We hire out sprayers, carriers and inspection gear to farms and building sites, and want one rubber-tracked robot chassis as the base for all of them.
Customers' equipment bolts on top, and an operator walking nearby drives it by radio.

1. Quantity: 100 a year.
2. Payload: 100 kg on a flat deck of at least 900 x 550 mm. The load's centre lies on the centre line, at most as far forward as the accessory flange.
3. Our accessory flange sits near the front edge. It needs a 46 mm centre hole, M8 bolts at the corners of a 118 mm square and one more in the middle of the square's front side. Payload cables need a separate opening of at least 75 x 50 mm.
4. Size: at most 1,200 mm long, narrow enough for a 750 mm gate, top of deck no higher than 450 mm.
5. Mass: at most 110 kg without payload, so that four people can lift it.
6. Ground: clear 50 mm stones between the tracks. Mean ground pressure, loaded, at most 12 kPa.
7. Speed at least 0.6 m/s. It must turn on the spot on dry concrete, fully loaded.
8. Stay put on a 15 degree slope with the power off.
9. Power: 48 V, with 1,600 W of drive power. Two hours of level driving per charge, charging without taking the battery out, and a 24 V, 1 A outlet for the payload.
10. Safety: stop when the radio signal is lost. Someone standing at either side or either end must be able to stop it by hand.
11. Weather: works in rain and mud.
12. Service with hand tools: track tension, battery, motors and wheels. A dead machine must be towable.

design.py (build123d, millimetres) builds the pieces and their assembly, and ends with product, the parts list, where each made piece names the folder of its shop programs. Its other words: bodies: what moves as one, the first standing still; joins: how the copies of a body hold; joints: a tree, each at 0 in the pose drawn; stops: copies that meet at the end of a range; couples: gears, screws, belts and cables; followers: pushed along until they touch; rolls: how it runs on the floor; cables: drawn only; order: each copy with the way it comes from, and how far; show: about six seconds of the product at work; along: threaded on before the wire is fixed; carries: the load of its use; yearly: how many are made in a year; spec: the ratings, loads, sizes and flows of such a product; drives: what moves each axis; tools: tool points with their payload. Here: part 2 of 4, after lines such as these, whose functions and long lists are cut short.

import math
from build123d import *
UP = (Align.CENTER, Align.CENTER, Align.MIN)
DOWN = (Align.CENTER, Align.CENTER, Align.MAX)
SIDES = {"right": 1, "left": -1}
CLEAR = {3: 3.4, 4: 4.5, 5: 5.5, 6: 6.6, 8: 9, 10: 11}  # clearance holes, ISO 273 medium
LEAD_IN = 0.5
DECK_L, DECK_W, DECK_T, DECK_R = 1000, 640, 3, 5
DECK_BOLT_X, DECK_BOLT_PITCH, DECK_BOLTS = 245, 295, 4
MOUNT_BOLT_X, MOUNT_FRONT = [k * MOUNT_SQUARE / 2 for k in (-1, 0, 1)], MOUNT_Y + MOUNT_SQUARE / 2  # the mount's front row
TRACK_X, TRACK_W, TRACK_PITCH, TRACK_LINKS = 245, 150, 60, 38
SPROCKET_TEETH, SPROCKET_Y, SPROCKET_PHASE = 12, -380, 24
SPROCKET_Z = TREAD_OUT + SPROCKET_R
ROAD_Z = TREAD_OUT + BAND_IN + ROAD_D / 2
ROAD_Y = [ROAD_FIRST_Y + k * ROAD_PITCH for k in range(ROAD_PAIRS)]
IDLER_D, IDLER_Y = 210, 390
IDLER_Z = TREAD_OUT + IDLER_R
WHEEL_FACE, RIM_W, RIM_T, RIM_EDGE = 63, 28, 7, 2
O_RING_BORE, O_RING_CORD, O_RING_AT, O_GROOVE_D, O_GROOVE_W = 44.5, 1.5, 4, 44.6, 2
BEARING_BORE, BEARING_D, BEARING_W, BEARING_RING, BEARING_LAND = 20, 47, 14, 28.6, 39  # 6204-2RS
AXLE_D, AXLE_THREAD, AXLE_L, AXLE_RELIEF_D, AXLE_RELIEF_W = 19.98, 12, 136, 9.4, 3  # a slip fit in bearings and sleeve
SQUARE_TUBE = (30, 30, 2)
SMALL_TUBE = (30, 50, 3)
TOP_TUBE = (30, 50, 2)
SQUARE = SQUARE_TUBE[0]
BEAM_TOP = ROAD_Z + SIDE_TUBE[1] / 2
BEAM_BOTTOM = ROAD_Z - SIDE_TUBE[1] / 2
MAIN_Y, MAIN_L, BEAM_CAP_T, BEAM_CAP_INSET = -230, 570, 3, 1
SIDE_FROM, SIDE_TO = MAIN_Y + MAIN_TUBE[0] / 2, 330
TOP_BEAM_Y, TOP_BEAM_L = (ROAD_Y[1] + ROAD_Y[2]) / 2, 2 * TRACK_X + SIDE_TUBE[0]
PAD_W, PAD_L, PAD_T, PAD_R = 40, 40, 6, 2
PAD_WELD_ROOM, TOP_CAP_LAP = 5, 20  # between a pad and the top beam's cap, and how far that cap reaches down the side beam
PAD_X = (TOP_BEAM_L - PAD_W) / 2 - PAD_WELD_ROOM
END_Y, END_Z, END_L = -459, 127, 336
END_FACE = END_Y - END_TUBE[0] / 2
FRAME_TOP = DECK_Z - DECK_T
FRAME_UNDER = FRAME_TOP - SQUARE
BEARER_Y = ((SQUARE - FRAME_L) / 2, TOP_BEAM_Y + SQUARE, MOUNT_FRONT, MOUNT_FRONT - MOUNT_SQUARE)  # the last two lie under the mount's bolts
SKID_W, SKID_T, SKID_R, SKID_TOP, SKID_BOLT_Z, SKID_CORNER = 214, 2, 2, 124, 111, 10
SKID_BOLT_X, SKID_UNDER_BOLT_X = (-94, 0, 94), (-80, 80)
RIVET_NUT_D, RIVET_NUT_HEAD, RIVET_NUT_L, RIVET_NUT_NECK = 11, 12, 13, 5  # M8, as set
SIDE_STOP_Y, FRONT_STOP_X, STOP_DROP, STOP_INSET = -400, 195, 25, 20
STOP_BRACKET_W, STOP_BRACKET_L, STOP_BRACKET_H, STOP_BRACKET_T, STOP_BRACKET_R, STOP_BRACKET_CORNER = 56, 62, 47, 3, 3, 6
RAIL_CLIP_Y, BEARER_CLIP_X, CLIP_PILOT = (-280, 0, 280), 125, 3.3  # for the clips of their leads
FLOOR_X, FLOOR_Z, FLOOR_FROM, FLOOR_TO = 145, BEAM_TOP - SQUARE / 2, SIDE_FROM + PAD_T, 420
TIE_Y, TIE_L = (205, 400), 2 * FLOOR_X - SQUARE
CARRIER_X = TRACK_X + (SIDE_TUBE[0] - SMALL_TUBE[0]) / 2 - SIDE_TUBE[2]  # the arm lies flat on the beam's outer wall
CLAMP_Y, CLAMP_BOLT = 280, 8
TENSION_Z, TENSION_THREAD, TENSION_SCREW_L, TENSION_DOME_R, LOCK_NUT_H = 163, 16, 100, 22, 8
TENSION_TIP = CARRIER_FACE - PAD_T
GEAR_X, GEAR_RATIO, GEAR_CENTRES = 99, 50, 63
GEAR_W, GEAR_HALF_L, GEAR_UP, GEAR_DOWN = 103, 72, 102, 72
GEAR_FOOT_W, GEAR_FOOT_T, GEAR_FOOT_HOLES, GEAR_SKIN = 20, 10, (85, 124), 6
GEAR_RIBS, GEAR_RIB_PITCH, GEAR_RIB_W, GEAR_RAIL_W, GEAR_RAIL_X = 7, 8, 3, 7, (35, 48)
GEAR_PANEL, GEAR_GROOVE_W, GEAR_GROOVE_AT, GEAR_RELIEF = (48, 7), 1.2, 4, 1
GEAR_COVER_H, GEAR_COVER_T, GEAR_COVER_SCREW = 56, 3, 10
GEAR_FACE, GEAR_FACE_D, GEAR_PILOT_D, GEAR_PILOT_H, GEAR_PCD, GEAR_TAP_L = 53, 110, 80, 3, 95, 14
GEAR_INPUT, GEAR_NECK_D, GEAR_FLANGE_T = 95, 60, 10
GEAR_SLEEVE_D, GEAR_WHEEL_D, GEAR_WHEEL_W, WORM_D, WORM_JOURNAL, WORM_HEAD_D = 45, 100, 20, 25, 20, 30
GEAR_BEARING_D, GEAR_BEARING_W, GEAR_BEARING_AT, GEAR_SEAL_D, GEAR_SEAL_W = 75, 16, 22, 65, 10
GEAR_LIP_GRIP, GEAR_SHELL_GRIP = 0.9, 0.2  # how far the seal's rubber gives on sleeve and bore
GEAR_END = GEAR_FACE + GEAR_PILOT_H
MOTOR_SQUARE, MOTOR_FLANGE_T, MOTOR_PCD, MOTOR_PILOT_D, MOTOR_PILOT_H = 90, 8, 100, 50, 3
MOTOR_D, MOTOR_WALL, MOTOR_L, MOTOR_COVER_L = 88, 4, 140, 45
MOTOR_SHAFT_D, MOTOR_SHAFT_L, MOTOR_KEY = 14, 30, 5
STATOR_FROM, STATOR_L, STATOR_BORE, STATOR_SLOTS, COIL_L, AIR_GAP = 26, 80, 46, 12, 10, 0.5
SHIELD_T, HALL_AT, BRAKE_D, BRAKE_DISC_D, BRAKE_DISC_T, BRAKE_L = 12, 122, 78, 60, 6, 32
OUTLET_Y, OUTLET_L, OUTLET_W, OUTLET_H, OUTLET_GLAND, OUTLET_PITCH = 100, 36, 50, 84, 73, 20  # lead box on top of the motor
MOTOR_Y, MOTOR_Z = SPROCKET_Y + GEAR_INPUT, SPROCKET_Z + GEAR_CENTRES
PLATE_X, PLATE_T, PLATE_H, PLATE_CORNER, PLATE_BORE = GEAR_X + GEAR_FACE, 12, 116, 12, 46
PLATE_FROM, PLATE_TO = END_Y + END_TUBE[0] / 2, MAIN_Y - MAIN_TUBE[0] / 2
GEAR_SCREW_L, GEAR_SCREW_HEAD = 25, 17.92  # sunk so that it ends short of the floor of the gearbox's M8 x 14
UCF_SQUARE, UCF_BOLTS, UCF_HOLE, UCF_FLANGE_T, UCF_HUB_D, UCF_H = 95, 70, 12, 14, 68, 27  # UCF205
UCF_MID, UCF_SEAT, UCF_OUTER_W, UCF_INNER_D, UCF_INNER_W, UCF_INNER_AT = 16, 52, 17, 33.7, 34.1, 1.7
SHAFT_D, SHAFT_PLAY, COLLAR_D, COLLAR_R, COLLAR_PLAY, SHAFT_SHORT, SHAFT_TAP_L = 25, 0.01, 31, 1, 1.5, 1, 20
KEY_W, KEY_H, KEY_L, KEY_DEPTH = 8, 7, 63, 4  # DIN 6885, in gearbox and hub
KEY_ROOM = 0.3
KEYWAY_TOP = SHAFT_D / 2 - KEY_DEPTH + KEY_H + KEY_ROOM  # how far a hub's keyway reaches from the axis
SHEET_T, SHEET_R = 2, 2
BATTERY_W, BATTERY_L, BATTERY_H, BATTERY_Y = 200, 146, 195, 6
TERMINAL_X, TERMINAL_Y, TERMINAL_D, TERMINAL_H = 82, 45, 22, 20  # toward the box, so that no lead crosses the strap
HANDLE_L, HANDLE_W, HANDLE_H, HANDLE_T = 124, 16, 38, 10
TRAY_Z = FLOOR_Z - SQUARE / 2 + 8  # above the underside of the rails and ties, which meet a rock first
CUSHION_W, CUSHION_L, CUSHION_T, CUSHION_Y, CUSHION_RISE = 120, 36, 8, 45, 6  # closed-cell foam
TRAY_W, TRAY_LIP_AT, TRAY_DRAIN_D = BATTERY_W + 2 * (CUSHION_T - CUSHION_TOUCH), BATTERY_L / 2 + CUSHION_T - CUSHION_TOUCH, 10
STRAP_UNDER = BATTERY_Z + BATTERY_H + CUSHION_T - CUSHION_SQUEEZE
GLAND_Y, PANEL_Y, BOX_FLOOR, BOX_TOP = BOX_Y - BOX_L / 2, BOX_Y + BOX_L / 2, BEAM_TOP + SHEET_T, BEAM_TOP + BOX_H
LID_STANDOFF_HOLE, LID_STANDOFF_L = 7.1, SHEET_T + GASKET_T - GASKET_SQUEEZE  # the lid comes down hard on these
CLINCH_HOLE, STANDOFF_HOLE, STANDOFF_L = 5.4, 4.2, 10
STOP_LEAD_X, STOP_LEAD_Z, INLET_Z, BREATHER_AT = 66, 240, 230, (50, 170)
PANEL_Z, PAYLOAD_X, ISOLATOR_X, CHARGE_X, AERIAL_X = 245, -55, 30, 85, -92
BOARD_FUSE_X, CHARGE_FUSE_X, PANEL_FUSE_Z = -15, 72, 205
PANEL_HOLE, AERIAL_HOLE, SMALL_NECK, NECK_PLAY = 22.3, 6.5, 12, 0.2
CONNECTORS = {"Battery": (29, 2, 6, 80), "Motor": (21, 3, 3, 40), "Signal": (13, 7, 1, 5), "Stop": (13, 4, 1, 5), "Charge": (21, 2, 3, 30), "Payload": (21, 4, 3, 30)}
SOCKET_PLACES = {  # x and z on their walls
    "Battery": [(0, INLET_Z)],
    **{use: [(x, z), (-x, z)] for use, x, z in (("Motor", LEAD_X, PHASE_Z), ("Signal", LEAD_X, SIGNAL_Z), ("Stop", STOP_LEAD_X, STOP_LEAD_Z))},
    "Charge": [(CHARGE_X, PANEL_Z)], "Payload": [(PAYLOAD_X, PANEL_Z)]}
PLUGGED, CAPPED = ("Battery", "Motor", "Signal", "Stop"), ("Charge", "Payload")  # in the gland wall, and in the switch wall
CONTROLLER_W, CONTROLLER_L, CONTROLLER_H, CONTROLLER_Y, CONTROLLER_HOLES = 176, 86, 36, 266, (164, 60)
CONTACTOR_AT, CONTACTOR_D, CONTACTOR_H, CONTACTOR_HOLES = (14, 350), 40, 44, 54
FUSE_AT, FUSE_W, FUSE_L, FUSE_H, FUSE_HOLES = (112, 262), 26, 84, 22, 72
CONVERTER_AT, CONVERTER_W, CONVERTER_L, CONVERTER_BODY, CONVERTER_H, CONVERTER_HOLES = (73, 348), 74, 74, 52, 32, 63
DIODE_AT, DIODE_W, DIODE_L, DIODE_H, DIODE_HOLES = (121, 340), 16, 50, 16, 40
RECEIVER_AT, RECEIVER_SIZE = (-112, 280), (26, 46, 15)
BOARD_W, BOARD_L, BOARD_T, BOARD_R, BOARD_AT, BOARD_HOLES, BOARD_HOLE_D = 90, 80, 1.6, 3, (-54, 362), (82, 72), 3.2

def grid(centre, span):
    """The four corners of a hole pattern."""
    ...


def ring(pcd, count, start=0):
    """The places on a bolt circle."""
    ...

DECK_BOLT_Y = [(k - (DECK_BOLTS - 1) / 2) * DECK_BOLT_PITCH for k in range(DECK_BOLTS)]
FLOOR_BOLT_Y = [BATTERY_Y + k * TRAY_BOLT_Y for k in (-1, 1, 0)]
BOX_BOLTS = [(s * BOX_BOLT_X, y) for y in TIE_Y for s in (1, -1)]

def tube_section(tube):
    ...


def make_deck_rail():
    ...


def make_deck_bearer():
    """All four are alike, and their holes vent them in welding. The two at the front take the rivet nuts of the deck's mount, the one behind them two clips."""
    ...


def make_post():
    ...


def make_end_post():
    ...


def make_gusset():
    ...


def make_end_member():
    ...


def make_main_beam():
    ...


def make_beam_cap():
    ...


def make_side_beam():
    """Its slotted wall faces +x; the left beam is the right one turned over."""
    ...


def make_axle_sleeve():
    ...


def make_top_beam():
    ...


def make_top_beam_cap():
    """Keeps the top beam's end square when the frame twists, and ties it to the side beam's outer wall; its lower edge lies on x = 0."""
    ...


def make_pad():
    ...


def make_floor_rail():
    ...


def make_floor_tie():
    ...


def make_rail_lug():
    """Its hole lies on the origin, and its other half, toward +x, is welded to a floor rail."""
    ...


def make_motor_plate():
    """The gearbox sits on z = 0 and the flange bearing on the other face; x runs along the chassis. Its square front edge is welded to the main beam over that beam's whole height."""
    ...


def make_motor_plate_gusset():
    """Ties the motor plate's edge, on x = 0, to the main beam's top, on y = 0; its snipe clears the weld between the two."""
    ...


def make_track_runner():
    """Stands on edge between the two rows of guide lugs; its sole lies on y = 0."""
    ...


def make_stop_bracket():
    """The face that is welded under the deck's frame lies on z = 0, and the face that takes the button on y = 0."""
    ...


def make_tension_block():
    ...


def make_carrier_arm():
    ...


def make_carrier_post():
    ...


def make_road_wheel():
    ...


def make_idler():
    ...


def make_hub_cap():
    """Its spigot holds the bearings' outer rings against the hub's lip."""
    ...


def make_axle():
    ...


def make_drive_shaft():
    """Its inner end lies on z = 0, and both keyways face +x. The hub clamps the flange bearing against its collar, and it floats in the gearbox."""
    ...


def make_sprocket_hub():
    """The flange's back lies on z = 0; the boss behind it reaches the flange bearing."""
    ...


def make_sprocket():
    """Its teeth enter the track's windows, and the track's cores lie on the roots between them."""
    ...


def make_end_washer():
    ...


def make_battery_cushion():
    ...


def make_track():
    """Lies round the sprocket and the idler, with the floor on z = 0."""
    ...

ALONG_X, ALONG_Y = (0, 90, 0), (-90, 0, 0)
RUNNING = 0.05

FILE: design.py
def make_gearbox_case():
    """The output axis is x; the worm lies above it along y, and the motor's flange faces +y."""
    front, back, top, bottom = -GEAR_HALF_L, GEAR_HALF_L, GEAR_UP, -GEAR_DOWN
    with BuildPart() as case:
        with BuildSketch(Plane.YZ):
            with Locations((0, (top + bottom) / 2)):
                RectangleRounded(2 * (GEAR_HALF_L - GEAR_SKIN), top - bottom - 2 * GEAR_SKIN, GEAR_FOOT_T)
        extrude(amount=GEAR_W / 2 - GEAR_SKIN, both=True)
        with BuildSketch(Plane.YZ) as feet:
            with Locations(*[(y, z) for y in (front + GEAR_FOOT_W / 2, back - GEAR_FOOT_W / 2) for z in (top - GEAR_FOOT_T / 2, bottom + GEAR_FOOT_T / 2)]):
                Rectangle(GEAR_FOOT_W, GEAR_FOOT_T)
            chamfer(feet.vertices().group_by(Axis.Y)[-1], 2)
            with Locations((front + GEAR_SKIN / 2, top - GEAR_COVER_H - 2 * GEAR_FOOT_T)):  # foot strip across the end face
                Rectangle(GEAR_SKIN + 1, GEAR_FOOT_T)
        extrude(amount=GEAR_W / 2, both=True)
        with Locations((0, 0, top - 1)):  # cooling ribs between two rails on each side
            with GridLocations(GEAR_RIB_PITCH, 0, GEAR_RIBS, 1):
                Box(GEAR_RIB_W, 2 * (GEAR_HALF_L - GEAR_FOOT_W + 2), GEAR_SKIN, align=DOWN)
            with Locations(*[(side * x, 0) for x in GEAR_RAIL_X for side in (1, -1)]):
                Box(GEAR_RAIL_W, 2 * (GEAR_HALF_L - GEAR_FOOT_W + 2), GEAR_FOOT_T - 1, align=DOWN)
        with BuildSketch(Plane.XY.offset(top)):  # each upper foot has a sunk panel between its holes, and a groove along its edge
            with GridLocations(0, GEAR_FOOT_HOLES[1], 1, 2):
                RectangleRounded(*GEAR_PANEL, GEAR_RELIEF)
            with GridLocations(0, 2 * (GEAR_HALF_L - GEAR_GROOVE_AT), 1, 2):
                Rectangle(GEAR_W, GEAR_GROOVE_W)
        extrude(amount=-GEAR_RELIEF, mode=Mode.SUBTRACT)
        with Locations((0, 0, top), (0, 0, bottom)):
            with GridLocations(*GEAR_FOOT_HOLES, 2, 2):
                Cylinder(CLEAR[8] / 2, 2 * GEAR_FOOT_T, mode=Mode.SUBTRACT)
        with BuildSketch(Plane.XZ.offset(GEAR_HALF_L - GEAR_SKIN - 1)):  # the worm's end cover
            with Locations((0, top - GEAR_FOOT_T - GEAR_COVER_H / 2)):
                RectangleRounded(GEAR_W - 4, GEAR_COVER_H - 2, GEAR_SKIN)
        extrude(amount=GEAR_COVER_T + 1)
        with BuildSketch(Plane.XZ.offset(GEAR_HALF_L - GEAR_SKIN + GEAR_COVER_T)):
            with Locations(*grid((0, top - GEAR_FOOT_T - GEAR_COVER_H / 2), (GEAR_FOOT_HOLES[0], GEAR_COVER_H - 2 * GEAR_COVER_SCREW))):
                RegularPolygon(GEAR_COVER_SCREW / 2, 6, major_radius=False)
        extrude(amount=4)
        Cylinder(GEAR_FACE_D / 2, 2 * GEAR_FACE, rotation=ALONG_X)
        Cylinder(GEAR_PILOT_D / 2, 2 * GEAR_END, rotation=ALONG_X)
        with Locations((0, GEAR_INPUT, GEAR_CENTRES)):
            Cylinder(GEAR_NECK_D / 2, GEAR_INPUT - GEAR_HALF_L + GEAR_FOOT_T, rotation=ALONG_Y, align=DOWN)
            Box(MOTOR_SQUARE, MOTOR_SQUARE, GEAR_FLANGE_T, rotation=ALONG_Y, align=DOWN)
            Cylinder(MOTOR_PILOT_D / 2 + RUNNING, MOTOR_PILOT_H + 1, rotation=ALONG_Y, align=DOWN, mode=Mode.SUBTRACT)
            Cylinder(WORM_HEAD_D / 2 + RUNNING, GEAR_INPUT + GEAR_WHEEL_D / 2, rotation=ALONG_Y, align=DOWN, mode=Mode.SUBTRACT)
            Cylinder(WORM_JOURNAL / 2 + RUNNING, GEAR_INPUT + GEAR_CENTRES, rotation=ALONG_Y, align=DOWN, mode=Mode.SUBTRACT)
            with Locations((0, -GEAR_INPUT - GEAR_CENTRES, 0)):  # seat of the worm's thrust bearing
                Cylinder(WORM_HEAD_D / 2 + RUNNING, GEAR_SKIN + 2 * RUNNING, rotation=ALONG_Y, align=UP, mode=Mode.SUBTRACT)
            with Locations(*[(x, 0, z) for x, z in ring(MOTOR_PCD, 4, 45)]):
                Cylinder(6 / 2, GEAR_FLANGE_T, rotation=ALONG_Y, align=DOWN, mode=Mode.SUBTRACT)
        Cylinder(GEAR_WHEEL_D / 2 + 4, 2 * GEAR_BEARING_AT - 2, rotation=ALONG_X, mode=Mode.SUBTRACT)  # oil room
        Cylinder(GEAR_BEARING_D / 2, 2 * (GEAR_BEARING_AT + GEAR_BEARING_W), rotation=ALONG_X, mode=Mode.SUBTRACT)
        Cylinder(GEAR_SEAL_D / 2, 2 * GEAR_END, rotation=ALONG_X, mode=Mode.SUBTRACT)
        with Locations(*[(side * GEAR_FACE, y, z) for y, z in ring(GEAR_PCD, 4, 45) for side in (1, -1)]):
            Cylinder(8 / 2, 2 * GEAR_TAP_L, rotation=ALONG_X, mode=Mode.SUBTRACT)
    return case.part


def make_gearbox_wheel():
    """The worm wheel on its keyed sleeve."""
    with BuildPart() as wheel:
        Cylinder(GEAR_SLEEVE_D / 2, 2 * GEAR_END)
        Cylinder(GEAR_SLEEVE_D / 2 + 3, 2 * GEAR_BEARING_AT)
        Cylinder(GEAR_WHEEL_D / 2, GEAR_WHEEL_W)
        Hole(SHAFT_D / 2)
        Box(KEYWAY_TOP, KEY_W, 2 * GEAR_END, align=(Align.MIN, Align.CENTER, Align.CENTER), mode=Mode.SUBTRACT)
    return wheel.part


def make_gearbox_worm():
    """Along z, with the motor's flange on z = 0 and its socket for the motor's shaft."""
    with BuildPart() as worm:
        with Locations((0, 0, -MOTOR_PILOT_H - 2)):
            Cylinder(WORM_HEAD_D / 2, MOTOR_SHAFT_L, align=DOWN)
            Cylinder(WORM_JOURNAL / 2, GEAR_INPUT + GEAR_CENTRES - MOTOR_PILOT_H - 2 - RUNNING, align=DOWN)
        with Locations((0, 0, RUNNING - GEAR_INPUT - GEAR_CENTRES)):
            Cylinder(WORM_HEAD_D / 2, GEAR_SKIN, align=UP)
        with Locations((0, 0, -GEAR_INPUT)):
            Cylinder(WORM_D / 2, GEAR_WHEEL_D - 2 * RUNNING)
        Cylinder(MOTOR_SHAFT_D / 2, MOTOR_SHAFT_L + 1, align=DOWN, mode=Mode.SUBTRACT)
        Box(MOTOR_SHAFT_D / 2 + 2 + KEY_ROOM, MOTOR_KEY, MOTOR_SHAFT_L + 1, align=(Align.MIN, Align.CENTER, Align.MAX), mode=Mode.SUBTRACT)
    return worm.part


def plain_ring(outside, inside, width):
    with BuildPart() as part:
        Cylinder(outside / 2, width, align=UP)
        Hole(inside / 2)
    return part.part


def make_gearbox_bearing():
    return plain_ring(GEAR_BEARING_D, GEAR_SLEEVE_D + 2 * RUNNING, GEAR_BEARING_W)


def make_gearbox_seal():
    """Rotary shaft seal 45 x 65 x 10, type A; its open side, with the garter spring, faces the oil at +z. Lip and shell are drawn free."""
    r, w = GEAR_SLEEVE_D / 2 - GEAR_LIP_GRIP, GEAR_SEAL_W
    room = GEAR_SEAL_D / 2 + GEAR_SHELL_GRIP - r
    shell = [(0.93, 0), (1, 0.1), (1, 0.9), (0.93, 1), (0.76, 1), (0.72, 0.95), (0.72, 0.28)]
    lip = [(0.3, 0.28), (0.25, 0.42), (0.3, 0.56), (0.3, 0.76), (0.36, 0.8), (0.36, 0.88), (0.3, 0.95), (0.23, 0.95), (0, 0.72), (0.205, 0.28), (0.22, 0)]
    with BuildPart() as seal:
        with BuildSketch(Plane.XZ):
            with BuildLine():
                Polyline(*[(r + a * room, b * w) for a, b in shell], *[(r + a * w, b * w) for a, b in lip], close=True)
            make_face()
            with Locations((r + 0.34 * w, 0.66 * w)):
                Circle(0.07 * w)
        revolve(axis=Axis.Z)
    return seal.part


def make_motor_case():
    """Flange on z = 0 and shaft toward -z; housing, end shields, brake cover, and the lead box toward -y."""
    inside = MOTOR_D / 2 - MOTOR_WALL
    with BuildPart() as case:
        with BuildSketch():
            RectangleRounded(MOTOR_SQUARE, MOTOR_SQUARE, 4)
        extrude(amount=MOTOR_FLANGE_T)
        Cylinder(MOTOR_D / 2, MOTOR_L + MOTOR_COVER_L, align=UP)
        fillet(case.edges().group_by(Axis.Z)[-1], 3)
        Cylinder(MOTOR_PILOT_D / 2, MOTOR_PILOT_H, align=DOWN)
        with Locations((0, 0, OUTLET_Y)):
            Box(OUTLET_W, OUTLET_H, OUTLET_L, align=(Align.CENTER, Align.MAX, Align.CENTER))
        with Locations((0, 0, SHIELD_T)):
            Cylinder(inside, MOTOR_L - 2 * SHIELD_T, align=UP, mode=Mode.SUBTRACT)
        with Locations((0, 0, MOTOR_L)):
            Cylinder(inside + 2, MOTOR_COVER_L - 3, align=UP, mode=Mode.SUBTRACT)
        Cylinder(MOTOR_SHAFT_D / 2 + RUNNING, 2 * MOTOR_L + 2, mode=Mode.SUBTRACT)
        with PolarLocations(MOTOR_PCD / 2, 4, 45):
            Cylinder(CLEAR[6] / 2, MOTOR_FLANGE_T, align=UP, mode=Mode.SUBTRACT)
    return case.part


def make_motor_stator():
    outside = MOTOR_D / 2 - MOTOR_WALL
    with BuildPart() as stator:
        with Locations((0, 0, STATOR_FROM)):
            Cylinder(outside, STATOR_L, align=UP)
        with Locations((0, 0, STATOR_FROM - COIL_L)):
            with PolarLocations((outside + STATOR_BORE / 2) / 2, STATOR_SLOTS):
                Box(COIL_L + 2, COIL_L + 2, STATOR_L + 2 * COIL_L, align=UP)
        Hole(STATOR_BORE / 2)
    return stator.part


def make_motor_rotor():
    """Keyed shaft, magnets and brake disc."""
    with BuildPart() as rotor:
        with Locations((0, 0, -MOTOR_SHAFT_L)):
            Cylinder(MOTOR_SHAFT_D / 2, MOTOR_SHAFT_L + MOTOR_L + BRAKE_DISC_T, align=UP)
            Box(MOTOR_SHAFT_D / 2 + 2, MOTOR_KEY, MOTOR_SHAFT_L - 8, align=(Align.MIN, Align.CENTER, Align.MIN))
        with Locations((0, 0, SHIELD_T + RUNNING)):
            Cylinder(MOTOR_SHAFT_D / 2 + 3, MOTOR_L - 2 * (SHIELD_T + RUNNING), align=UP)
        with Locations((0, 0, STATOR_FROM)):
            Cylinder(STATOR_BORE / 2 - AIR_GAP, STATOR_L, align=UP)
        with Locations((0, 0, MOTOR_L + KEY_ROOM)):
            Cylinder(BRAKE_DISC_D / 2, BRAKE_DISC_T, align=UP)
    return rotor.part


def make_motor_brake():
    """Coil, springs and armature, on three pillars round the disc."""
    with BuildPart() as brake:
        with Locations((0, 0, BRAKE_DISC_T + 2 * KEY_ROOM)):
            Cylinder(BRAKE_D / 2, BRAKE_L - BRAKE_DISC_T, align=UP)
        with PolarLocations((BRAKE_D + BRAKE_DISC_D) / 4, 3):
            Cylinder(3.5, BRAKE_L, align=UP)
        Hole(MOTOR_SHAFT_D)
    return brake.part


def make_motor_hall_board():
    with BuildPart() as board:
        Cylinder(MOTOR_D / 2 - MOTOR_WALL, BOARD_T, align=UP)
        Hole(MOTOR_SHAFT_D)
        with PolarLocations(STATOR_BORE / 2 - 3, 3):
            Box(2, 4, COIL_L, align=DOWN)
    return board.part


def make_flange_bearing_housing():
    with BuildPart() as housing:
        with BuildSketch():
            RectangleRounded(UCF_SQUARE, UCF_SQUARE, (UCF_SQUARE - UCF_BOLTS) / 2)
        extrude(amount=UCF_FLANGE_T)
        fillet(housing.edges().group_by(Axis.Z)[-1], 1.5)
        with Locations((0, 0, UCF_FLANGE_T)):
            Cone(UCF_HUB_D / 2 - 0.5, 0.46 * UCF_HUB_D, UCF_H - UCF_FLANGE_T, align=UP)
        with Locations(Location((0, 0, (UCF_FLANGE_T + UCF_H) / 2 + 1), (90, 0, 0))):  # grease nipple
            Cylinder(3.5, UCF_HUB_D / 2 + 4, align=UP)
            Cylinder(2.2, UCF_HUB_D / 2 + 8, align=UP)
        with Locations((0, 0, UCF_MID)):
            Sphere(UCF_SEAT / 2 + RUNNING, mode=Mode.SUBTRACT)  # the insert swivels in this seat
        Box(UCF_SEAT + 2 * RUNNING, UCF_OUTER_W + 0.6, UCF_MID, align=UP, mode=Mode.SUBTRACT)  # and goes in here, turned on edge
        Cylinder(0.42 * UCF_SQUARE, 0.7 * UCF_FLANGE_T, mode=Mode.SUBTRACT)  # the back is hollow
        with GridLocations(UCF_BOLTS, UCF_BOLTS, 2, 2):
            Hole(UCF_HOLE / 2)
    return housing.part


def make_flange_bearing_outer():
    with BuildPart() as outer:
        Sphere(UCF_SEAT / 2)
        Cylinder(UCF_SEAT, UCF_OUTER_W, mode=Mode.INTERSECT)
        Hole(UCF_INNER_D / 2 + RUNNING)
        with Locations((0, 0, -UCF_OUTER_W / 2), (0, 0, UCF_OUTER_W / 2)):  # the seals lie a little deep
            Cylinder(0.2 * UCF_INNER_D + 0.3 * UCF_SEAT, 2.4, mode=Mode.SUBTRACT)
    return outer.part


def make_flange_bearing_inner():
    with BuildPart() as inner:
        Cylinder(UCF_INNER_D / 2, UCF_INNER_W, align=UP)
        chamfer(inner.edges().filter_by(GeomType.CIRCLE), 0.6)
        Hole(SHAFT_D / 2)
        chamfer(inner.edges().filter_by(GeomType.CIRCLE).group_by(SortBy.RADIUS)[0], COLLAR_R)
        for turn in (-100, 20):  # two grub screws lock it to the shaft
            side = Rot(0, 0, turn) * Location((UCF_INNER_D / 2, 0, UCF_INNER_W - 5), ALONG_X)
            with Locations(side):
                Cylinder(6 / 2, 1.6, mode=Mode.SUBTRACT)
            with BuildSketch(Plane(side)):
                RegularPolygon(3 / 2, 6, major_radius=False)
            extrude(amount=-3, mode=Mode.SUBTRACT)
    return inner.part


def make_bearing_inner():
    return plain_ring(BEARING_RING, BEARING_BORE, BEARING_W)


def make_bearing_outer():
    with BuildPart() as outer:
        Cylinder(BEARING_D / 2, BEARING_W, align=UP)
        Hole(BEARING_RING / 2 + RUNNING)
        with Locations((0, 0, 0), (0, 0, BEARING_W)):  # the seals lie a little deep
            Cylinder(BEARING_LAND / 2, 0.6, mode=Mode.SUBTRACT)
    return outer.part


# ---------------------------------------------------------------- bought: electrics

STUD_D, STUD_H = 12, 12  # a terminal stud with its lug and nut
CONTROLLER_STUD_X, CONTROLLER_PLUG_X, CONTROLLER_ROW = 14, 58, 26
CONTACTOR_STUD_X, FUSE_STUD_Y, ISOLATOR_STUD_X, ISOLATOR_DEEP = 11, 20, 13, 34
PANEL_FUSE_DEEP, PANEL_FUSE_TAB = 36, 3
ISOLATOR_NECK_L, SPINDLE_D, SPINDLE_SQUARE, SPINDLE_END_L, BRIDGE_D, BRIDGE_T = 16, 10, 7, 10, 36, 6
STOP_NECK_D, STOP_NECK_L, STOP_COLLAR_D, STOP_COLLAR_H, STOP_NUT_D, STOP_NUT_H = 22, 13, 29.5, 11, 29, 6
STOP_HEAD_D, STOP_HEAD_H, STOP_RISE, STOP_TRAVEL, STOP_DEEP, STOP_BLOCK_W, STOP_BLOCK_L = 40, 19, 39, 5, 47, 10, 38
STOP_COVER, STOP_COVER_WALL, STOP_COVER_DEEP, STOP_NIPPLE_D, STOP_NIPPLE_L = (38, 46), 1.5, 57, 12, 8
SOCKET_RIM, SOCKET_FLANGE_T, SOCKET_FRONT, SOCKET_NECK_L, SOCKET_BACK, SOCKET_WALL, SOCKET_NUT_H = 4.5, 4, 14, 12, 18, 2.5, 4
CONTACT_L, SOCKET_KEY, PLUG_FROM, PLUG_RING_L, PLUG_WALL, PLUG_L, ELBOW_AT, ELBOW_D, ELBOW_L, CAP_L = 8, 1.6, 5, 15, 3.5, 52, 34, 26, 48, 12
SEAL_BORES, SEAL_DEPTH = {29: 32, 22: 24, 21: 24, 13: 15, 12: 15, 6.35: 8}, 1.2  # the O-ring round each neck that passes a wall of the box, and its groove
EAR_T, LEAD_D = 4, 6
CLIP_W, CLIP_T, CLIP_BEND, CLIP_HOLE, CLIP_SCREW_AT, CLIP_END = 10, 1.2, 1, 4.4, 11, 16
CLIP_LEGS = 2 * CLIP_T + 0.2


def seal_groove(neck):
    """Lies on z = 0, in the face that bears on the wall."""
    middle = SEAL_BORES[neck] + O_RING_CORD
    return plain_ring(middle + O_GROOVE_W, middle - O_GROOVE_W, SEAL_DEPTH)


def make_battery():
    with BuildPart() as battery:
        with BuildSketch():
            RectangleRounded(BATTERY_W, BATTERY_L, 8)
        extrude(amount=BATTERY_H)
        chamfer(battery.edges().group_by(Axis.Z)[0] + battery.edges().group_by(Axis.Z)[-1], 3)
        with Locations(*[(side * TERMINAL_X, TERMINAL_Y, BATTERY_H) for side in (1, -1)]):  # terminals under their boots
            Cylinder(TERMINAL_D / 2, TERMINAL_H, align=UP)
        for side in (1, -1):  # a handle on each side of the strap
            with BuildSketch(Plane.XZ.offset(side * TERMINAL_Y)):
                with Locations((0, BATTERY_H)):
                    RectangleRounded(HANDLE_L, 2 * HANDLE_H, HANDLE_T + 6)
                    RectangleRounded(HANDLE_L - 2 * HANDLE_T, 2 * (HANDLE_H - HANDLE_T), 6, mode=Mode.SUBTRACT)
            extrude(amount=HANDLE_W / 2, both=True)
    return battery.part


def make_controller():
    body = CONTROLLER_HOLES[0] - 16
    with BuildPart() as controller:
        Box(CONTROLLER_W, CONTROLLER_L, EAR_T, align=UP)
        Box(body, CONTROLLER_L, CONTROLLER_H, align=UP)
        with Locations((0, 0, CONTROLLER_H)):
            with GridLocations(2 * CONTROLLER_PLUG_X, 2 * CONTROLLER_ROW, 2, 2):  # keyed sockets: phases toward the motors, Hall leads in the other row
                Box(26, 16, STUD_H, align=UP)
            with Locations((CONTROLLER_STUD_X, 0), (-CONTROLLER_STUD_X, 0)):
                Cylinder(STUD_D / 2, STUD_H, align=UP)
            with Locations((-2 * CONTROLLER_STUD_X, CONTROLLER_ROW + 8)):  # command socket
                Box(14, 8, STUD_H, align=UP)
        with GridLocations(*CONTROLLER_HOLES, 2, 2):
            Hole(CLEAR[4] / 2)
    return controller.part


def make_contactor():
    with BuildPart() as contactor:
        with BuildSketch():
            SlotCenterToCenter(CONTACTOR_HOLES, 12)
        extrude(amount=EAR_T)
        Cylinder(CONTACTOR_D / 2, CONTACTOR_H, align=UP)
        with Locations((CONTACTOR_STUD_X, 0, CONTACTOR_H), (-CONTACTOR_STUD_X, 0, CONTACTOR_H)):
            Cylinder(STUD_D / 2, STUD_H, align=UP)
        with GridLocations(CONTACTOR_HOLES, 0, 2, 1):
            Hole(CLEAR[4] / 2)
    return contactor.part


def make_fuse_holder():
    with BuildPart() as holder:
        Box(FUSE_W, FUSE_L, EAR_T, align=UP)
        Box(FUSE_W, FUSE_HOLES - 14, FUSE_H, align=UP)
        with Locations((0, 0, FUSE_H)):
            Box(STUD_D, 2 * FUSE_STUD_Y - STUD_D, 6, align=UP)  # the fuse between its studs
            with GridLocations(0, 2 * FUSE_STUD_Y, 1, 2):
                Cylinder(STUD_D / 2, STUD_H, align=UP)
        with GridLocations(0, FUSE_HOLES, 1, 2):
            Hole(CLEAR[4] / 2)
    return holder.part


def make_converter():
    """Potted in a finned case, which gives its heat to the box's floor."""
    with BuildPart() as converter:
        with BuildSketch():
            RectangleRounded(CONVERTER_W, CONVERTER_BODY, 5)
        extrude(amount=CONVERTER_H)
        with Locations((0, 0, CONVERTER_H)), GridLocations(8, 0, 8, 1):
            Box(4, CONVERTER_BODY, 8, align=DOWN, mode=Mode.SUBTRACT)
        Box(16, CONVERTER_L, EAR_T, align=UP)
        with GridLocations(0, CONVERTER_HOLES, 1, 2):
            Hole(CLEAR[4] / 2)
    return converter.part


def make_charge_diode():
    with BuildPart() as diode:
        Box(DIODE_W, DIODE_L, EAR_T, align=UP)
        Box(DIODE_W, DIODE_HOLES - 12, DIODE_H, align=UP)
        with Locations((0, 0, DIODE_H)), GridLocations(0, DIODE_W, 1, 2):  # terminal screws
            Cylinder(7 / 2, 3, align=UP)
        with GridLocations(0, DIODE_HOLES, 1, 2):
            Hole(CLEAR[4] / 2)
    return diode.part


def make_breather():
    """The wall's front lies on z = 0; air passes a membrane under its cap."""
    with BuildPart() as breather:
        Cylinder(21 / 2, 3, align=UP)
        add(hexagon(17, 8))
        Cylinder(SMALL_NECK / 2, 10, align=DOWN)
        add(seal_groove(SMALL_NECK), mode=Mode.SUBTRACT)
        Cylinder(6 / 2, 10, align=DOWN, mode=Mode.SUBTRACT)
        with Locations((0, 0, 5)), PolarLocations(17 / 2, 6, 30):
            Box(6, 4, 1.5, mode=Mode.SUBTRACT)
    return breather.part


def make_panel_fuse():
    """A 5 x 20 holder with its screw cap; the panel's front lies on z = 0."""
    with BuildPart() as holder:
        Cylinder(21 / 2, 3, align=UP)
        Cylinder(12 / 2, 12, align=UP)
        chamfer(holder.edges().group_by(Axis.Z)[-1], 1)
        add(seal_groove(SMALL_NECK), mode=Mode.SUBTRACT)
        Cylinder(SMALL_NECK / 2, 10, align=DOWN)
        Cylinder(10.5 / 2, PANEL_FUSE_DEEP - 6, align=DOWN)
        with Locations((0, 0, -PANEL_FUSE_DEEP)), GridLocations(2 * PANEL_FUSE_TAB, 0, 2, 1):
            Box(0.8, 4.8, 7, align=UP)
    return holder.part


def make_receiver():
    with BuildPart() as receiver:
        Box(*RECEIVER_SIZE, align=UP)
        fillet(receiver.edges().filter_by(Axis.Z), 3)
    return receiver.part


def make_isolator():
    """Its body lies behind the panel, whose back is on z = 0; the neck passes through it."""
    with BuildPart() as isolator:
        Cylinder(26, ISOLATOR_DEEP, align=DOWN)
        Cylinder(22 / 2, ISOLATOR_NECK_L, align=UP)
        with Locations((0, 0, -SEAL_DEPTH)):
            add(seal_groove(22), mode=Mode.SUBTRACT)
        with Locations((ISOLATOR_STUD_X, 0, -ISOLATOR_DEEP), (-ISOLATOR_STUD_X, 0, -ISOLATOR_DEEP)):
            Cylinder(STUD_D / 2, STUD_H, align=DOWN)
        with Locations((0, 0, -ISOLATOR_DEEP / 2)):
            Cylinder(BRIDGE_D / 2 + RUNNING, BRIDGE_T + 2 * RUNNING, mode=Mode.SUBTRACT)
            Cylinder(SPINDLE_D / 2 + RUNNING, ISOLATOR_DEEP, align=UP, mode=Mode.SUBTRACT)
    return isolator.part


def make_isolator_spindle():
    """The contact bridge on its spindle, with a square for the handle."""
    with BuildPart() as spindle:
        with Locations((0, 0, -ISOLATOR_DEEP / 2)):
            Cylinder(BRIDGE_D / 2, BRIDGE_T)
            Cylinder(SPINDLE_D / 2, ISOLATOR_DEEP / 2 + ISOLATOR_NECK_L + 2, align=UP)
        with Locations((0, 0, ISOLATOR_NECK_L + 2)):
            Box(SPINDLE_SQUARE, SPINDLE_SQUARE, SPINDLE_END_L, align=UP)
    return spindle.part


def make_isolator_handle():
    with BuildPart() as handle:
        with BuildSketch(Plane.XY.offset(ISOLATOR_NECK_L + 2)):
            SlotOverall(48, 12)
        extrude(amount=14)
        with Locations((0, 0, ISOLATOR_NECK_L + 2)):
            Box(SPINDLE_SQUARE - RUNNING, SPINDLE_SQUARE - RUNNING, SPINDLE_END_L + 1, align=UP, mode=Mode.SUBTRACT)
    return handle.part


def make_stop_body():
    """Collar on z = 0, threaded neck behind."""
    with BuildPart() as body:
        Cylinder(STOP_COLLAR_D / 2, STOP_COLLAR_H, align=UP)
        fillet(body.edges().group_by(Axis.Z)[-1], 1.2)
        Cylinder(STOP_NECK_D / 2, STOP_NECK_L, align=DOWN)
        with Locations((0, 0, STOP_COLLAR_H)):
            Cylinder(0.41 * STOP_NECK_D + 0.15, 2 * STOP_TRAVEL + 2, mode=Mode.SUBTRACT)
    return body.part

def make_stop_head():
    with BuildPart() as head:
        with Locations((0, 0, STOP_RISE)):
            Cylinder(STOP_HEAD_D / 2, STOP_HEAD_H, align=DOWN)
        fillet(head.edges().group_by(Axis.Z)[-1], STOP_HEAD_H / 2)
        fillet(head.edges().group_by(Axis.Z)[0], 1.5)
        with Locations((0, 0, STOP_COLLAR_H - 0.8)):
            Cylinder(0.41 * STOP_NECK_D, STOP_RISE - STOP_COLLAR_H - 2, align=UP)
        with BuildSketch(Plane.XY.offset(STOP_RISE)):  # arrows that show the way to turn
            for angle in (0, 120, 240):
                SlotArc(CenterArc((0, 0), 0.19 * STOP_HEAD_D, angle, 60), 0.035 * STOP_HEAD_D)
            with PolarLocations(0.19 * STOP_HEAD_D, 3):
                RegularPolygon(0.07 * STOP_HEAD_D, 3, rotation=30)
        extrude(amount=-0.7, mode=Mode.SUBTRACT)
    return head.part


def make_stop_nut():
    with BuildPart() as nut:
        with Locations((0, 0, -STOP_BRACKET_T)):
            Cylinder(STOP_NUT_D / 2, STOP_NUT_H, align=DOWN)
        with PolarLocations(STOP_NUT_D / 2, 12):
            Hole(0.05 * STOP_NUT_D)
        Hole(STOP_NECK_D / 2)
    return nut.part


def make_stop_contacts():
    with BuildPart() as contacts:
        with Locations((0, 0, -STOP_NECK_L)):
            Box(STOP_COLLAR_D, STOP_COLLAR_D, 6, align=DOWN)
        fillet(contacts.edges().filter_by(Axis.Z), 2)
        with Locations((0, 0, -STOP_DEEP)):
            with GridLocations(STOP_BLOCK_W, 0, 2, 1):
                Box(STOP_BLOCK_W - 0.3, STOP_BLOCK_L, STOP_DEEP - STOP_NECK_L - 6, align=UP)
            with GridLocations(STOP_BLOCK_W, STOP_BLOCK_L, 2, 2), Locations((0, 0, 8)):  # the wires go in at the blocks' ends
                Box(4.5, 12, 4.5, mode=Mode.SUBTRACT)
            with GridLocations(STOP_BLOCK_W, STOP_BLOCK_L - 10, 2, 2):  # sunk terminal screws
                Cylinder(3.25, 6, mode=Mode.SUBTRACT)
                with Locations((0, 0, 1)):
                    Cylinder(2.75, 2.4, align=UP)
                    Box(5.5, 1, 1.6, mode=Mode.SUBTRACT)
    return contacts.part


def make_stop_cover():
    """Seals on the bracket's back; two ribs grip the contacts' carrier, and a nipple grips the lead."""
    high, wide = STOP_COVER
    with BuildPart() as cover:
        with BuildSketch(Plane.XY.offset(-STOP_BRACKET_T)):
            RectangleRounded(high, wide, 5)
        extrude(amount=STOP_BRACKET_T - STOP_COVER_DEEP)
        offset(amount=-STOP_COVER_WALL, openings=cover.faces().sort_by(Axis.Z)[-1])
        with Locations((0, 0, -STOP_NECK_L)), GridLocations((high + STOP_COLLAR_D) / 2, 0, 2, 1):
            Box((high - STOP_COLLAR_D) / 2, STOP_BLOCK_W, 6, align=DOWN)
        with Locations((0, 0, -STOP_COVER_DEEP)):
            Cylinder(STOP_NIPPLE_D / 2, STOP_NIPPLE_L, align=DOWN)
        Hole(LEAD_D / 2)
    return cover.part


def contact_places(use):
    d, ways, _, _ = CONNECTORS[use]
    return ring(0.42 * d, ways, 180 / ways)


def make_socket(use):
    """The wall's front lies on z = 0. The side that can be live has female contacts deep in their holes, so only the battery's inlet has pins; the metal is left off"""
    d, _, pin, _ = CONNECTORS[use]
    with BuildPart() as socket:
        Cylinder(d / 2, SOCKET_FRONT, align=UP)
        chamfer(socket.edges().group_by(Axis.Z)[-1], LEAD_IN)
        Cylinder(d / 2 + SOCKET_RIM, SOCKET_FLANGE_T, align=UP)
        Cylinder(d / 2, SOCKET_NECK_L, align=DOWN)
        add(seal_groove(d), mode=Mode.SUBTRACT)
        with Locations(*contact_places(use)):  # solder cups
            Cylinder(pin / 2 + 0.4, SOCKET_BACK, align=DOWN)
        with Locations((0, 0, SOCKET_FRONT - CONTACT_L - 1)):
            if use == "Battery":
                Cylinder(d / 2 - SOCKET_WALL, CONTACT_L + 1, align=UP, mode=Mode.SUBTRACT)
            with Locations(*contact_places(use)):
                Cylinder(pin / 2 + RUNNING, CONTACT_L + (use != "Battery"), align=UP, mode=Mode.ADD if use == "Battery" else Mode.SUBTRACT)
            with Locations((d / 2 - SOCKET_WALL + SOCKET_KEY / 4, 0)):  # the slot for the plug's key
                Box(SOCKET_KEY, SOCKET_KEY, CONTACT_L + 1, align=UP, mode=Mode.SUBTRACT)
    return socket.part


def screw_ring(d, length):
    """The fluted ring of a plug or cap, as it sits on its socket."""
    with BuildPart() as part:
        with Locations((0, 0, PLUG_FROM)):
            Cylinder(d / 2 + PLUG_WALL, length, align=UP)
            with PolarLocations(d / 2 + PLUG_WALL + 1, 8):
                Cylinder(2, length, align=UP, mode=Mode.SUBTRACT)
        Cylinder(d / 2, SOCKET_FRONT, align=UP, mode=Mode.SUBTRACT)
    return part.part


def make_plug(use):
    """It grips its lead in a gland at its tail; the battery's plug has an elbow toward +x."""
    d, _, pin, _ = CONNECTORS[use]
    with BuildPart() as plug:
        add(screw_ring(d, PLUG_RING_L))
        with Locations((0, 0, SOCKET_FRONT)):
            Cylinder(d / 2 + 1, PLUG_L - SOCKET_FRONT, align=UP)
            chamfer(plug.edges().group_by(Axis.Z)[-1], d / 6)
            if use == "Battery":
                Cylinder(d / 2 - SOCKET_WALL - RUNNING, CONTACT_L, align=DOWN)
            with Locations(*contact_places(use)):
                Cylinder(pin / 2 + 2 * RUNNING * (use == "Battery"), CONTACT_L, align=DOWN, mode=Mode.SUBTRACT if use == "Battery" else Mode.ADD)
            with Locations((d / 2 - SOCKET_WALL + SOCKET_KEY / 4, 0)):
                Box(SOCKET_KEY - KEY_ROOM, SOCKET_KEY - KEY_ROOM, CONTACT_L, align=DOWN)
        if use == "Battery":
            with Locations((0, 0, ELBOW_AT)):
                Cylinder(ELBOW_D / 2, ELBOW_L, rotation=ALONG_X, align=UP)
    return plug.part


def make_socket_cap():
    """Its tether is left off"""
    return screw_ring(CONNECTORS["Charge"][0], CAP_L)


def make_aerial():
    """A rubber stub on its bulkhead socket; the panel's front lies on z = 0."""
    with BuildPart() as aerial:
        Cone(7, 4, 52, align=UP)
        fillet(aerial.edges().group_by(Axis.Z)[-1], 2)
        add(seal_groove(6.35), mode=Mode.SUBTRACT)
        Cylinder(6.35 / 2, 10, align=DOWN)
    return aerial.part


def make_p_clip():
    """Its lower leg lies on z = 0 with the screw on the origin; the lead runs along y, on the -x side."""
    loop, bend = (LEAD_D + CLIP_T) / 2, CLIP_BEND + CLIP_T / 2
    centre, upper, end = loop + CLIP_T / 2, CLIP_LEGS - CLIP_T / 2, CLIP_END - CLIP_SCREW_AT
    fall = math.degrees(math.asin((centre - upper - bend) / (loop + bend)))
    knee = (loop + bend) * math.cos(math.radians(fall)) - CLIP_SCREW_AT
    with BuildPart() as clip:
        with BuildLine(Plane.XZ) as path:
            Line((end, CLIP_T / 2), (-CLIP_SCREW_AT, CLIP_T / 2))
            CenterArc((-CLIP_SCREW_AT, centre), loop, -90, -270 - fall)
            CenterArc((knee, upper + bend), bend, 180 - fall, 90 + fall)
            Line((knee, upper), (end, upper))
        with BuildSketch(Plane(origin=(end, 0, CLIP_T / 2), x_dir=(0, 1, 0), z_dir=(-1, 0, 0))):
            Rectangle(CLIP_W, CLIP_T)
        sweep(path=path.line)
        Hole(CLIP_HOLE / 2)
        fillet(clip.edges().filter_by(Axis.Z).group_by(Axis.X)[-1], 0.4 * CLIP_W)
    return clip.part


# ---------------------------------------------------------------- bought: fasteners

HEXAGON = {8: (13, 5.3), 16: (24, 10)}  # across flats, head height
BUTTON = {3: (5.7, 1.65, 2), 4: (7.6, 2.2, 2.5), 5: (9.5, 2.75, 3)}  # head diameter, height, key


def hexagon(flats, height):
    with BuildPart() as prism:
        Cylinder(flats / math.sqrt(3), height, align=UP)
        chamfer(prism.edges().filter_by(GeomType.CIRCLE), min(0.06 * flats, height / 4))
        with BuildSketch():
            RegularPolygon(flats / 2, 6, major_radius=False)
        extrude(amount=height, mode=Mode.INTERSECT)
    return prism.part


def make_hex_bolt(d, length):
    with BuildPart() as bolt:
        Cylinder(d / 2, length, align=DOWN)
        chamfer(bolt.edges().group_by(Axis.Z)[0], 0.6)
        add(hexagon(*HEXAGON[d]))
    return bolt.part


def make_tension_screw():
    """Its end is domed, so that it bears on its middle however the carrier tips."""
    with BuildPart() as screw:
        Cylinder(TENSION_THREAD / 2, TENSION_SCREW_L, align=DOWN)
        with Locations((0, 0, TENSION_DOME_R - TENSION_SCREW_L)):
            Sphere(TENSION_DOME_R, mode=Mode.INTERSECT)
        Cylinder(TENSION_THREAD / 2, TENSION_SCREW_L - TENSION_DOME_R, align=DOWN)
        add(hexagon(*HEXAGON[TENSION_THREAD]))
    return screw.part


def make_tapping_screw(d=4.2, length=13):
    with BuildPart() as screw:
        Cylinder(8 / 2, 3.5, align=UP)
        fillet(screw.edges().group_by(Axis.Z)[-1], 1.4)
        Cylinder(d / 2, length, align=DOWN)
        chamfer(screw.edges().group_by(Axis.Z)[0], 0.4 * d)
        with Locations((0, 0, 3.5)), PolarLocations(0, 2, 0, 180):
            Box(4.4, 0.8, 2, align=DOWN, mode=Mode.SUBTRACT)
    return screw.part


def make_flange_bolt(d=10, length=25):
    with BuildPart() as bolt:
        Cylinder(d / 2, length, align=DOWN)
        chamfer(bolt.edges().group_by(Axis.Z)[0], 1)
        add(hexagon(15, 9.2))
        Cylinder(22.3 / 2, 1.5, align=UP)
        with Locations((0, 0, 1.5)):
            Cone(22.3 / 2, 14.8 / 2, 1.6, align=UP)
    return bolt.part


def make_button_screw(d, length):
    head, height, key = BUTTON[d]
    with BuildPart() as screw:
        Cylinder(head / 2, height, align=UP)
        fillet(screw.edges().group_by(Axis.Z)[-1], 0.85 * height)
        Cylinder(d / 2, length, align=DOWN)
        with BuildSketch(Plane.XY.offset(height)):
            RegularPolygon(key / 2, 6, major_radius=False)
        extrude(amount=-0.6 * height, mode=Mode.SUBTRACT)
    return screw.part


def make_cap_screw(d=6, length=16):
    with BuildPart() as screw:
        Cylinder(10 / 2, d, align=UP)
        Cylinder(d / 2, length, align=DOWN)
        with BuildSketch(Plane.XY.offset(d)):
            RegularPolygon(5 / 2, 6, major_radius=False)
        extrude(amount=-d / 2, mode=Mode.SUBTRACT)
    return screw.part


def make_countersunk_screw(d=8, length=GEAR_SCREW_L, head=GEAR_SCREW_HEAD):
    with BuildPart() as screw:
        Cone(d / 2, head / 2, (head - d) / 2, align=DOWN)
        Cylinder(d / 2, length, align=DOWN)
        with BuildSketch():
            RegularPolygon(5 / 2, 6, major_radius=False)
        extrude(amount=-3, mode=Mode.SUBTRACT)
    return screw.part


def make_nut(d, flats, height):
    with BuildPart() as nut:
        add(hexagon(flats, height))
        Hole(d / 2)
    return nut.part


def make_flange_nut():
    with BuildPart() as nut:
        add(hexagon(18, 12))
        Cylinder(26 / 2, 1.8, align=UP)
        Hole(AXLE_THREAD / 2)
    return nut.part


def make_rivet_nut():
    with BuildPart() as nut:
        Cylinder(RIVET_NUT_D / 2, RIVET_NUT_L, align=DOWN)
        Cone(RIVET_NUT_D / 2, RIVET_NUT_HEAD / 2, (RIVET_NUT_HEAD - RIVET_NUT_D) / 2, align=DOWN)
        Hole(8 / 2)
    return nut.part


def make_clinch_nut():
    with BuildPart() as nut:
        Cylinder(7.9 / 2, 2, align=UP)
        Cylinder(CLINCH_HOLE / 2, 0.9, align=DOWN)
        Hole(4 / 2)
    return nut.part


def make_key():
    with BuildPart() as key:
        with BuildSketch():
            SlotOverall(KEY_L, KEY_W)
        extrude(amount=KEY_H)
    return key.part


def make_o_ring(bore=O_RING_BORE):
    with BuildPart() as o_ring:
        Torus((bore + O_RING_CORD) / 2, O_RING_CORD / 2)
    return o_ring.part


def make_tube_plug():
    """Its ribs, 27 across when free, fold back in the tube; they are one smooth wall here"""
    ribs = SQUARE - 2 * SQUARE_TUBE[2] + 0.1
    with BuildPart() as plug:
        with BuildSketch():
            RectangleRounded(SQUARE, SQUARE, 2 * SQUARE_TUBE[2])
        extrude(amount=4)
        fillet(plug.edges().group_by(Axis.Z)[-1], 1.5)
        extrude(tube_section((ribs, ribs, 1.5)), amount=-13)
    return plug.part


# ---------------------------------------------------------------- places

def facing(at, way, turn=0):
    """A place whose z points along way; its x points up, or along x if way is upright, and is then turned."""
    return Plane(origin=at, x_dir=(1, 0, 0) if way[2] else (0, 0, 1), z_dir=way).location * Rot(0, 0, turn)


FORWARD, BACKWARD, ABOVE, BELOW, RIGHT, LEFT = (0, 1, 0), (0, -1, 0), (0, 0, 1), (0, 0, -1), (1, 0, 0), (-1, 0, 0)
BOTH = tuple(SIDES.values())
CAP_TURNS = (25, 65, 95, 10)
ROAD_AXLES = [(side * TRACK_X, y, ROAD_Z) for side in BOTH for y in ROAD_Y]
IDLER_AXLES = [(side * TRACK_X, IDLER_Y, IDLER_Z) for side in BOTH]
AXLES = ROAD_AXLES + IDLER_AXLES
WHEELS = [facing(at, (way, 0, 0), CAP_TURNS[(*ROAD_Y, IDLER_Y).index(at[1])]) for at in AXLES for way in (1, -1)]  # origins in the track's middle
ROAD_WHEELS, IDLER_WHEELS = WHEELS[:2 * len(ROAD_AXLES)], WHEELS[2 * len(ROAD_AXLES):]
DRIVES = [facing((0, SPROCKET_Y, SPROCKET_Z), (side, 0, 0), side * SPROCKET_PHASE) for side in BOTH]  # these turn with the sprockets
PLATES = [Plane(origin=(side * PLATE_X, SPROCKET_Y, SPROCKET_Z), x_dir=FORWARD, z_dir=(side, 0, 0)).location for side in BOTH]
FLANGE_BEARINGS = [plate * Pos(0, 0, PLATE_T) * Rot(0, 0, 90 + side * 45) for plate, side in zip(PLATES, BOTH)]
MOTORS = [Location((side * GEAR_X, MOTOR_Y, MOTOR_Z), ALONG_Y) for side in BOTH]
DECK_NUTS = [Pos(side * DECK_BOLT_X, y, FRAME_TOP) for side in BOTH for y in DECK_BOLT_Y]
FLOOR_NUTS = [Pos(side * FLOOR_X, y, BEAM_TOP) for y in FLOOR_BOLT_Y for side in BOTH]
BOX_NUTS = [Pos(x, y, BEAM_TOP) for x, y in BOX_BOLTS]
SKID_NUTS = [facing((x, END_FACE, SKID_BOLT_Z), BACKWARD) for x in SKID_BOLT_X] + [facing((x, MAIN_Y, BEAM_BOTTOM), BELOW) for x in SKID_UNDER_BOLT_X]
LUG_NUTS = [facing((side * FLOOR_X, SIDE_FROM, FLOOR_Z - SQUARE), FORWARD) for side in BOTH]
LUG_NUTS += [facing((side * (FLOOR_X - SQUARE), TOP_BEAM_Y, BEAM_TOP + PAD_T), BELOW, 90 - 90 * side) for side in BOTH]
CLAMP_NUTS = [facing((side * (CARRIER_X + SMALL_TUBE[0] / 2), CLAMP_Y, ROAD_Z), (side, 0, 0)) for side in BOTH]
MOUNT_NUTS = [Pos(x, MOUNT_FRONT, FRAME_TOP) for x in MOUNT_BOLT_X] + [Pos(x, BEARER_Y[3], FRAME_TOP) for x in MOUNT_BOLT_X[::2]]  # three in front, two behind
RIVET_SEATS = DECK_NUTS + FLOOR_NUTS + BOX_NUTS + SKID_NUTS + LUG_NUTS + CLAMP_NUTS + MOUNT_NUTS
CUSHIONS = [Pos(0, BATTERY_Y + side * CUSHION_Y, TRAY_Z + SHEET_T) for side in BOTH]
CUSHIONS += [facing((0, BATTERY_Y + side * TRAY_LIP_AT, TRAY_Z + CUSHION_RISE + CUSHION_L / 2), (0, -side, 0), 90) for side in BOTH]
CUSHIONS += [facing((side * TRAY_W / 2, BATTERY_Y, BEAM_TOP + SHEET_T + CUSHION_RISE + CUSHION_W / 2), (-side, 0, 0)) for side in BOTH] + [facing((0, BATTERY_Y, STRAP_UNDER), BELOW)]
STOP_WAYS = (LEFT, FORWARD)
STOP_BUTTONS = [facing((x, y, FRAME_UNDER - STOP_DROP), way) for (x, y), way in zip(((STOP_INSET - DECK_W / 2, SIDE_STOP_Y), (FRONT_STOP_X, DECK_L / 2 - STOP_INSET)), STOP_WAYS)]
STOP_BRACKETS = [place * Pos(STOP_DROP, 0, 0) * Rot(-90, 0, 0) * Rot(0, -90, 0) for place in STOP_BUTTONS]
SIDE_CLIPS = [facing((-DECK_BOLT_X, y, FRAME_UNDER), BELOW, 180) for y in RAIL_CLIP_Y[:2]] + [facing((-BEARER_CLIP_X, BEARER_Y[1], FRAME_UNDER), BELOW, 90)]
FRONT_CLIPS = [facing((DECK_BOLT_X, RAIL_CLIP_Y[2], FRAME_UNDER), BELOW), facing((BEARER_CLIP_X, BEARER_Y[1], FRAME_UNDER), BELOW, 90)]
CLIPS = SIDE_CLIPS + FRONT_CLIPS
ISOLATOR = Location((ISOLATOR_X, PANEL_Y - SHEET_T, PANEL_Z), ALONG_Y)
SOCKETS = {use: [facing((x, PANEL_Y, z), FORWARD) if use in CAPPED else facing((x, GLAND_Y, z), BACKWARD) for x, z in places] for use, places in SOCKET_PLACES.items()}
PANEL_FUSES = [Location((x, PANEL_Y, PANEL_FUSE_Z), ALONG_Y) for x in (BOARD_FUSE_X, CHARGE_FUSE_X)]
AERIAL = facing((AERIAL_X, PANEL_Y, PANEL_Z), FORWARD)
BREATHER = facing((BREATHER_AT[0], GLAND_Y, BREATHER_AT[1]), BACKWARD)
NECKS = {"Large": 29, "Medium": 21, "Small": 13}
LARGE_SEATS, MEDIUM_SEATS, SMALL_SEATS = [[place for use, places in SOCKETS.items() if CONNECTORS[use][0] == d for place in places] for d in NECKS.values()]
WASHER_T, BONDED_SEAL_T = 1.6, 1

if __name__ == "__main__":
    deck_rail, deck_bearer, post, end_post, gusset = make_deck_rail(), make_deck_bearer(), make_post(), make_end_post(), make_gusset()
    beam_cap, side_beam, sleeve, pad, floor_rail, floor_tie = make_beam_cap(), make_side_beam(), make_axle_sleeve(), make_pad(), make_floor_rail(), make_floor_tie()
    rail_lug, motor_plate, track_runner, stop_bracket, tension_block = make_rail_lug(), make_motor_plate(), make_track_runner(), make_stop_bracket(), make_tension_block()
    top_beam_cap, plate_gusset, carrier_arm, carrier_post, cushion = make_top_beam_cap(), make_motor_plate_gusset(), make_carrier_arm(), make_carrier_post(), make_battery_cushion()
    road_wheel, idler, hub_cap, axle, track = make_road_wheel(), make_idler(), make_hub_cap(), make_axle(), make_track()
    bearing_inner, bearing_outer, o_ring, axle_nut = make_bearing_inner(), make_bearing_outer(), make_o_ring(), make_flange_nut()
    drive_shaft, sprocket_hub, sprocket, end_washer = make_drive_shaft(), make_sprocket_hub(), make_sprocket(), make_end_washer()
    gear_case, gear_wheel, gear_worm, gear_bearing, gear_seal = make_gearbox_case(), make_gearbox_wheel(), make_gearbox_worm(), make_gearbox_bearing(), make_gearbox_seal()
    motor_case, stator, rotor, brake, hall_board = make_motor_case(), make_motor_stator(), make_motor_rotor(), make_motor_brake(), make_motor_hall_board()
    ucf_housing, ucf_outer, ucf_inner = make_flange_bearing_housing(), make_flange_bearing_outer(), make_flange_bearing_inner()
    key, rivet_nut, clinch_nut, tube_plug = make_key(), make_rivet_nut(), make_clinch_nut(), make_tube_plug()
    bolt_8x16, bolt_8x20, flange_bolt = make_hex_bolt(8, 16), make_hex_bolt(8, 20), make_flange_bolt()
    screw_3x6, screw_4x6, screw_4x8, screw_5x20 = [make_button_screw(*size) for size in ((3, 6), (4, 6), (4, 8), (5, 20))]
    motor_screw, gear_screw, tension_screw = make_cap_screw(), make_countersunk_screw(), make_tension_screw()
    washer_8, bonded_seal, lock_nut = plain_ring(16, 8.4, WASHER_T), plain_ring(14, 8.7, BONDED_SEAL_T), make_nut(TENSION_THREAD, 24, LOCK_NUT_H)
    stop_body, stop_head, stop_contacts, stop_nut, stop_cover = make_stop_body(), make_stop_head(), make_stop_contacts(), make_stop_nut(), make_stop_cover()
    sockets, plugs, socket_cap = {use: make_socket(use) for use in CONNECTORS}, {use: make_plug(use) for use in PLUGGED}, make_socket_cap()
    large_nut, medium_nut, small_nut = [make_nut(d, d + 5, SOCKET_NUT_H) for d in NECKS.values()]
    large_seal, medium_seal, small_seal = [make_o_ring(SEAL_BORES[d]) for d in NECKS.values()]
    p_clip, clip_screw = make_p_clip(), make_tapping_screw()
    standoff, lid_standoff = plain_ring(STANDOFF_HOLE, 3, STANDOFF_L), plain_ring(LID_STANDOFF_HOLE, 4, LID_STANDOFF_L)
    panel_fuse, panel_fuse_nut = make_panel_fuse(), make_nut(12, 14, 3)
    on_face, flipped = Pos(0, 0, WHEEL_FACE), Rot(180, 0, 0)
    behind_wall, in_groove = Pos(0, 0, -SHEET_T) * flipped, Pos(0, 0, SEAL_DEPTH / 2)

    assembly = Compound(children=[
        Location((0, MAIN_Y, ROAD_Z)) * make_main_beam(),  # Main beam-1
        *[facing((side * MAIN_L / 2, MAIN_Y, ROAD_Z), (side, 0, 0)) * beam_cap for side in BOTH],  # Beam cap
        *[Location((side * TRACK_X, 0, ROAD_Z), (0, 90 - 90 * side, 0)) * side_beam for side in BOTH],  # Side beam
        *[Location(at, ALONG_X) * sleeve for at in AXLES],  # Axle sleeve
        *[Location((side * FLOOR_X, 0, FLOOR_Z)) * floor_rail for side in BOTH],  # Floor rail
        *[Location((0, y, FLOOR_Z)) * floor_tie for y in TIE_Y],  # Floor tie
        *[place * rail_lug for place in LUG_NUTS],  # Rail lug
        *[place * Pos(0, 0, PAD_T) * bolt_8x20 for place in LUG_NUTS],  # Lug bolt
        *[Location((side * PAD_X, TOP_BEAM_Y, BEAM_TOP)) * pad for side in BOTH],  # Pad
        *[Location((side * CARRIER_X, TENSION_TIP, TENSION_Z), ALONG_Y) * pad for side in BOTH],  # Pad
        Location((0, TOP_BEAM_Y, BEAM_TOP + PAD_T + TOP_TUBE[1] / 2)) * make_top_beam(),  # Top beam-1
        *[facing((side * TOP_BEAM_L / 2, TOP_BEAM_Y, BEAM_TOP - TOP_CAP_LAP), (side, 0, 0)) * top_beam_cap for side in BOTH],  # Top beam cap
        *[place * motor_plate for place in PLATES],  # Motor plate
        *[Plane((side * (PLATE_X + PLATE_T / 2) - PAD_T / 2, PLATE_TO, BEAM_TOP), FORWARD, RIGHT).location * plate_gusset for side in BOTH],  # Motor plate gusset
        Location((0, END_Y, END_Z)) * make_end_member(),  # End member-1
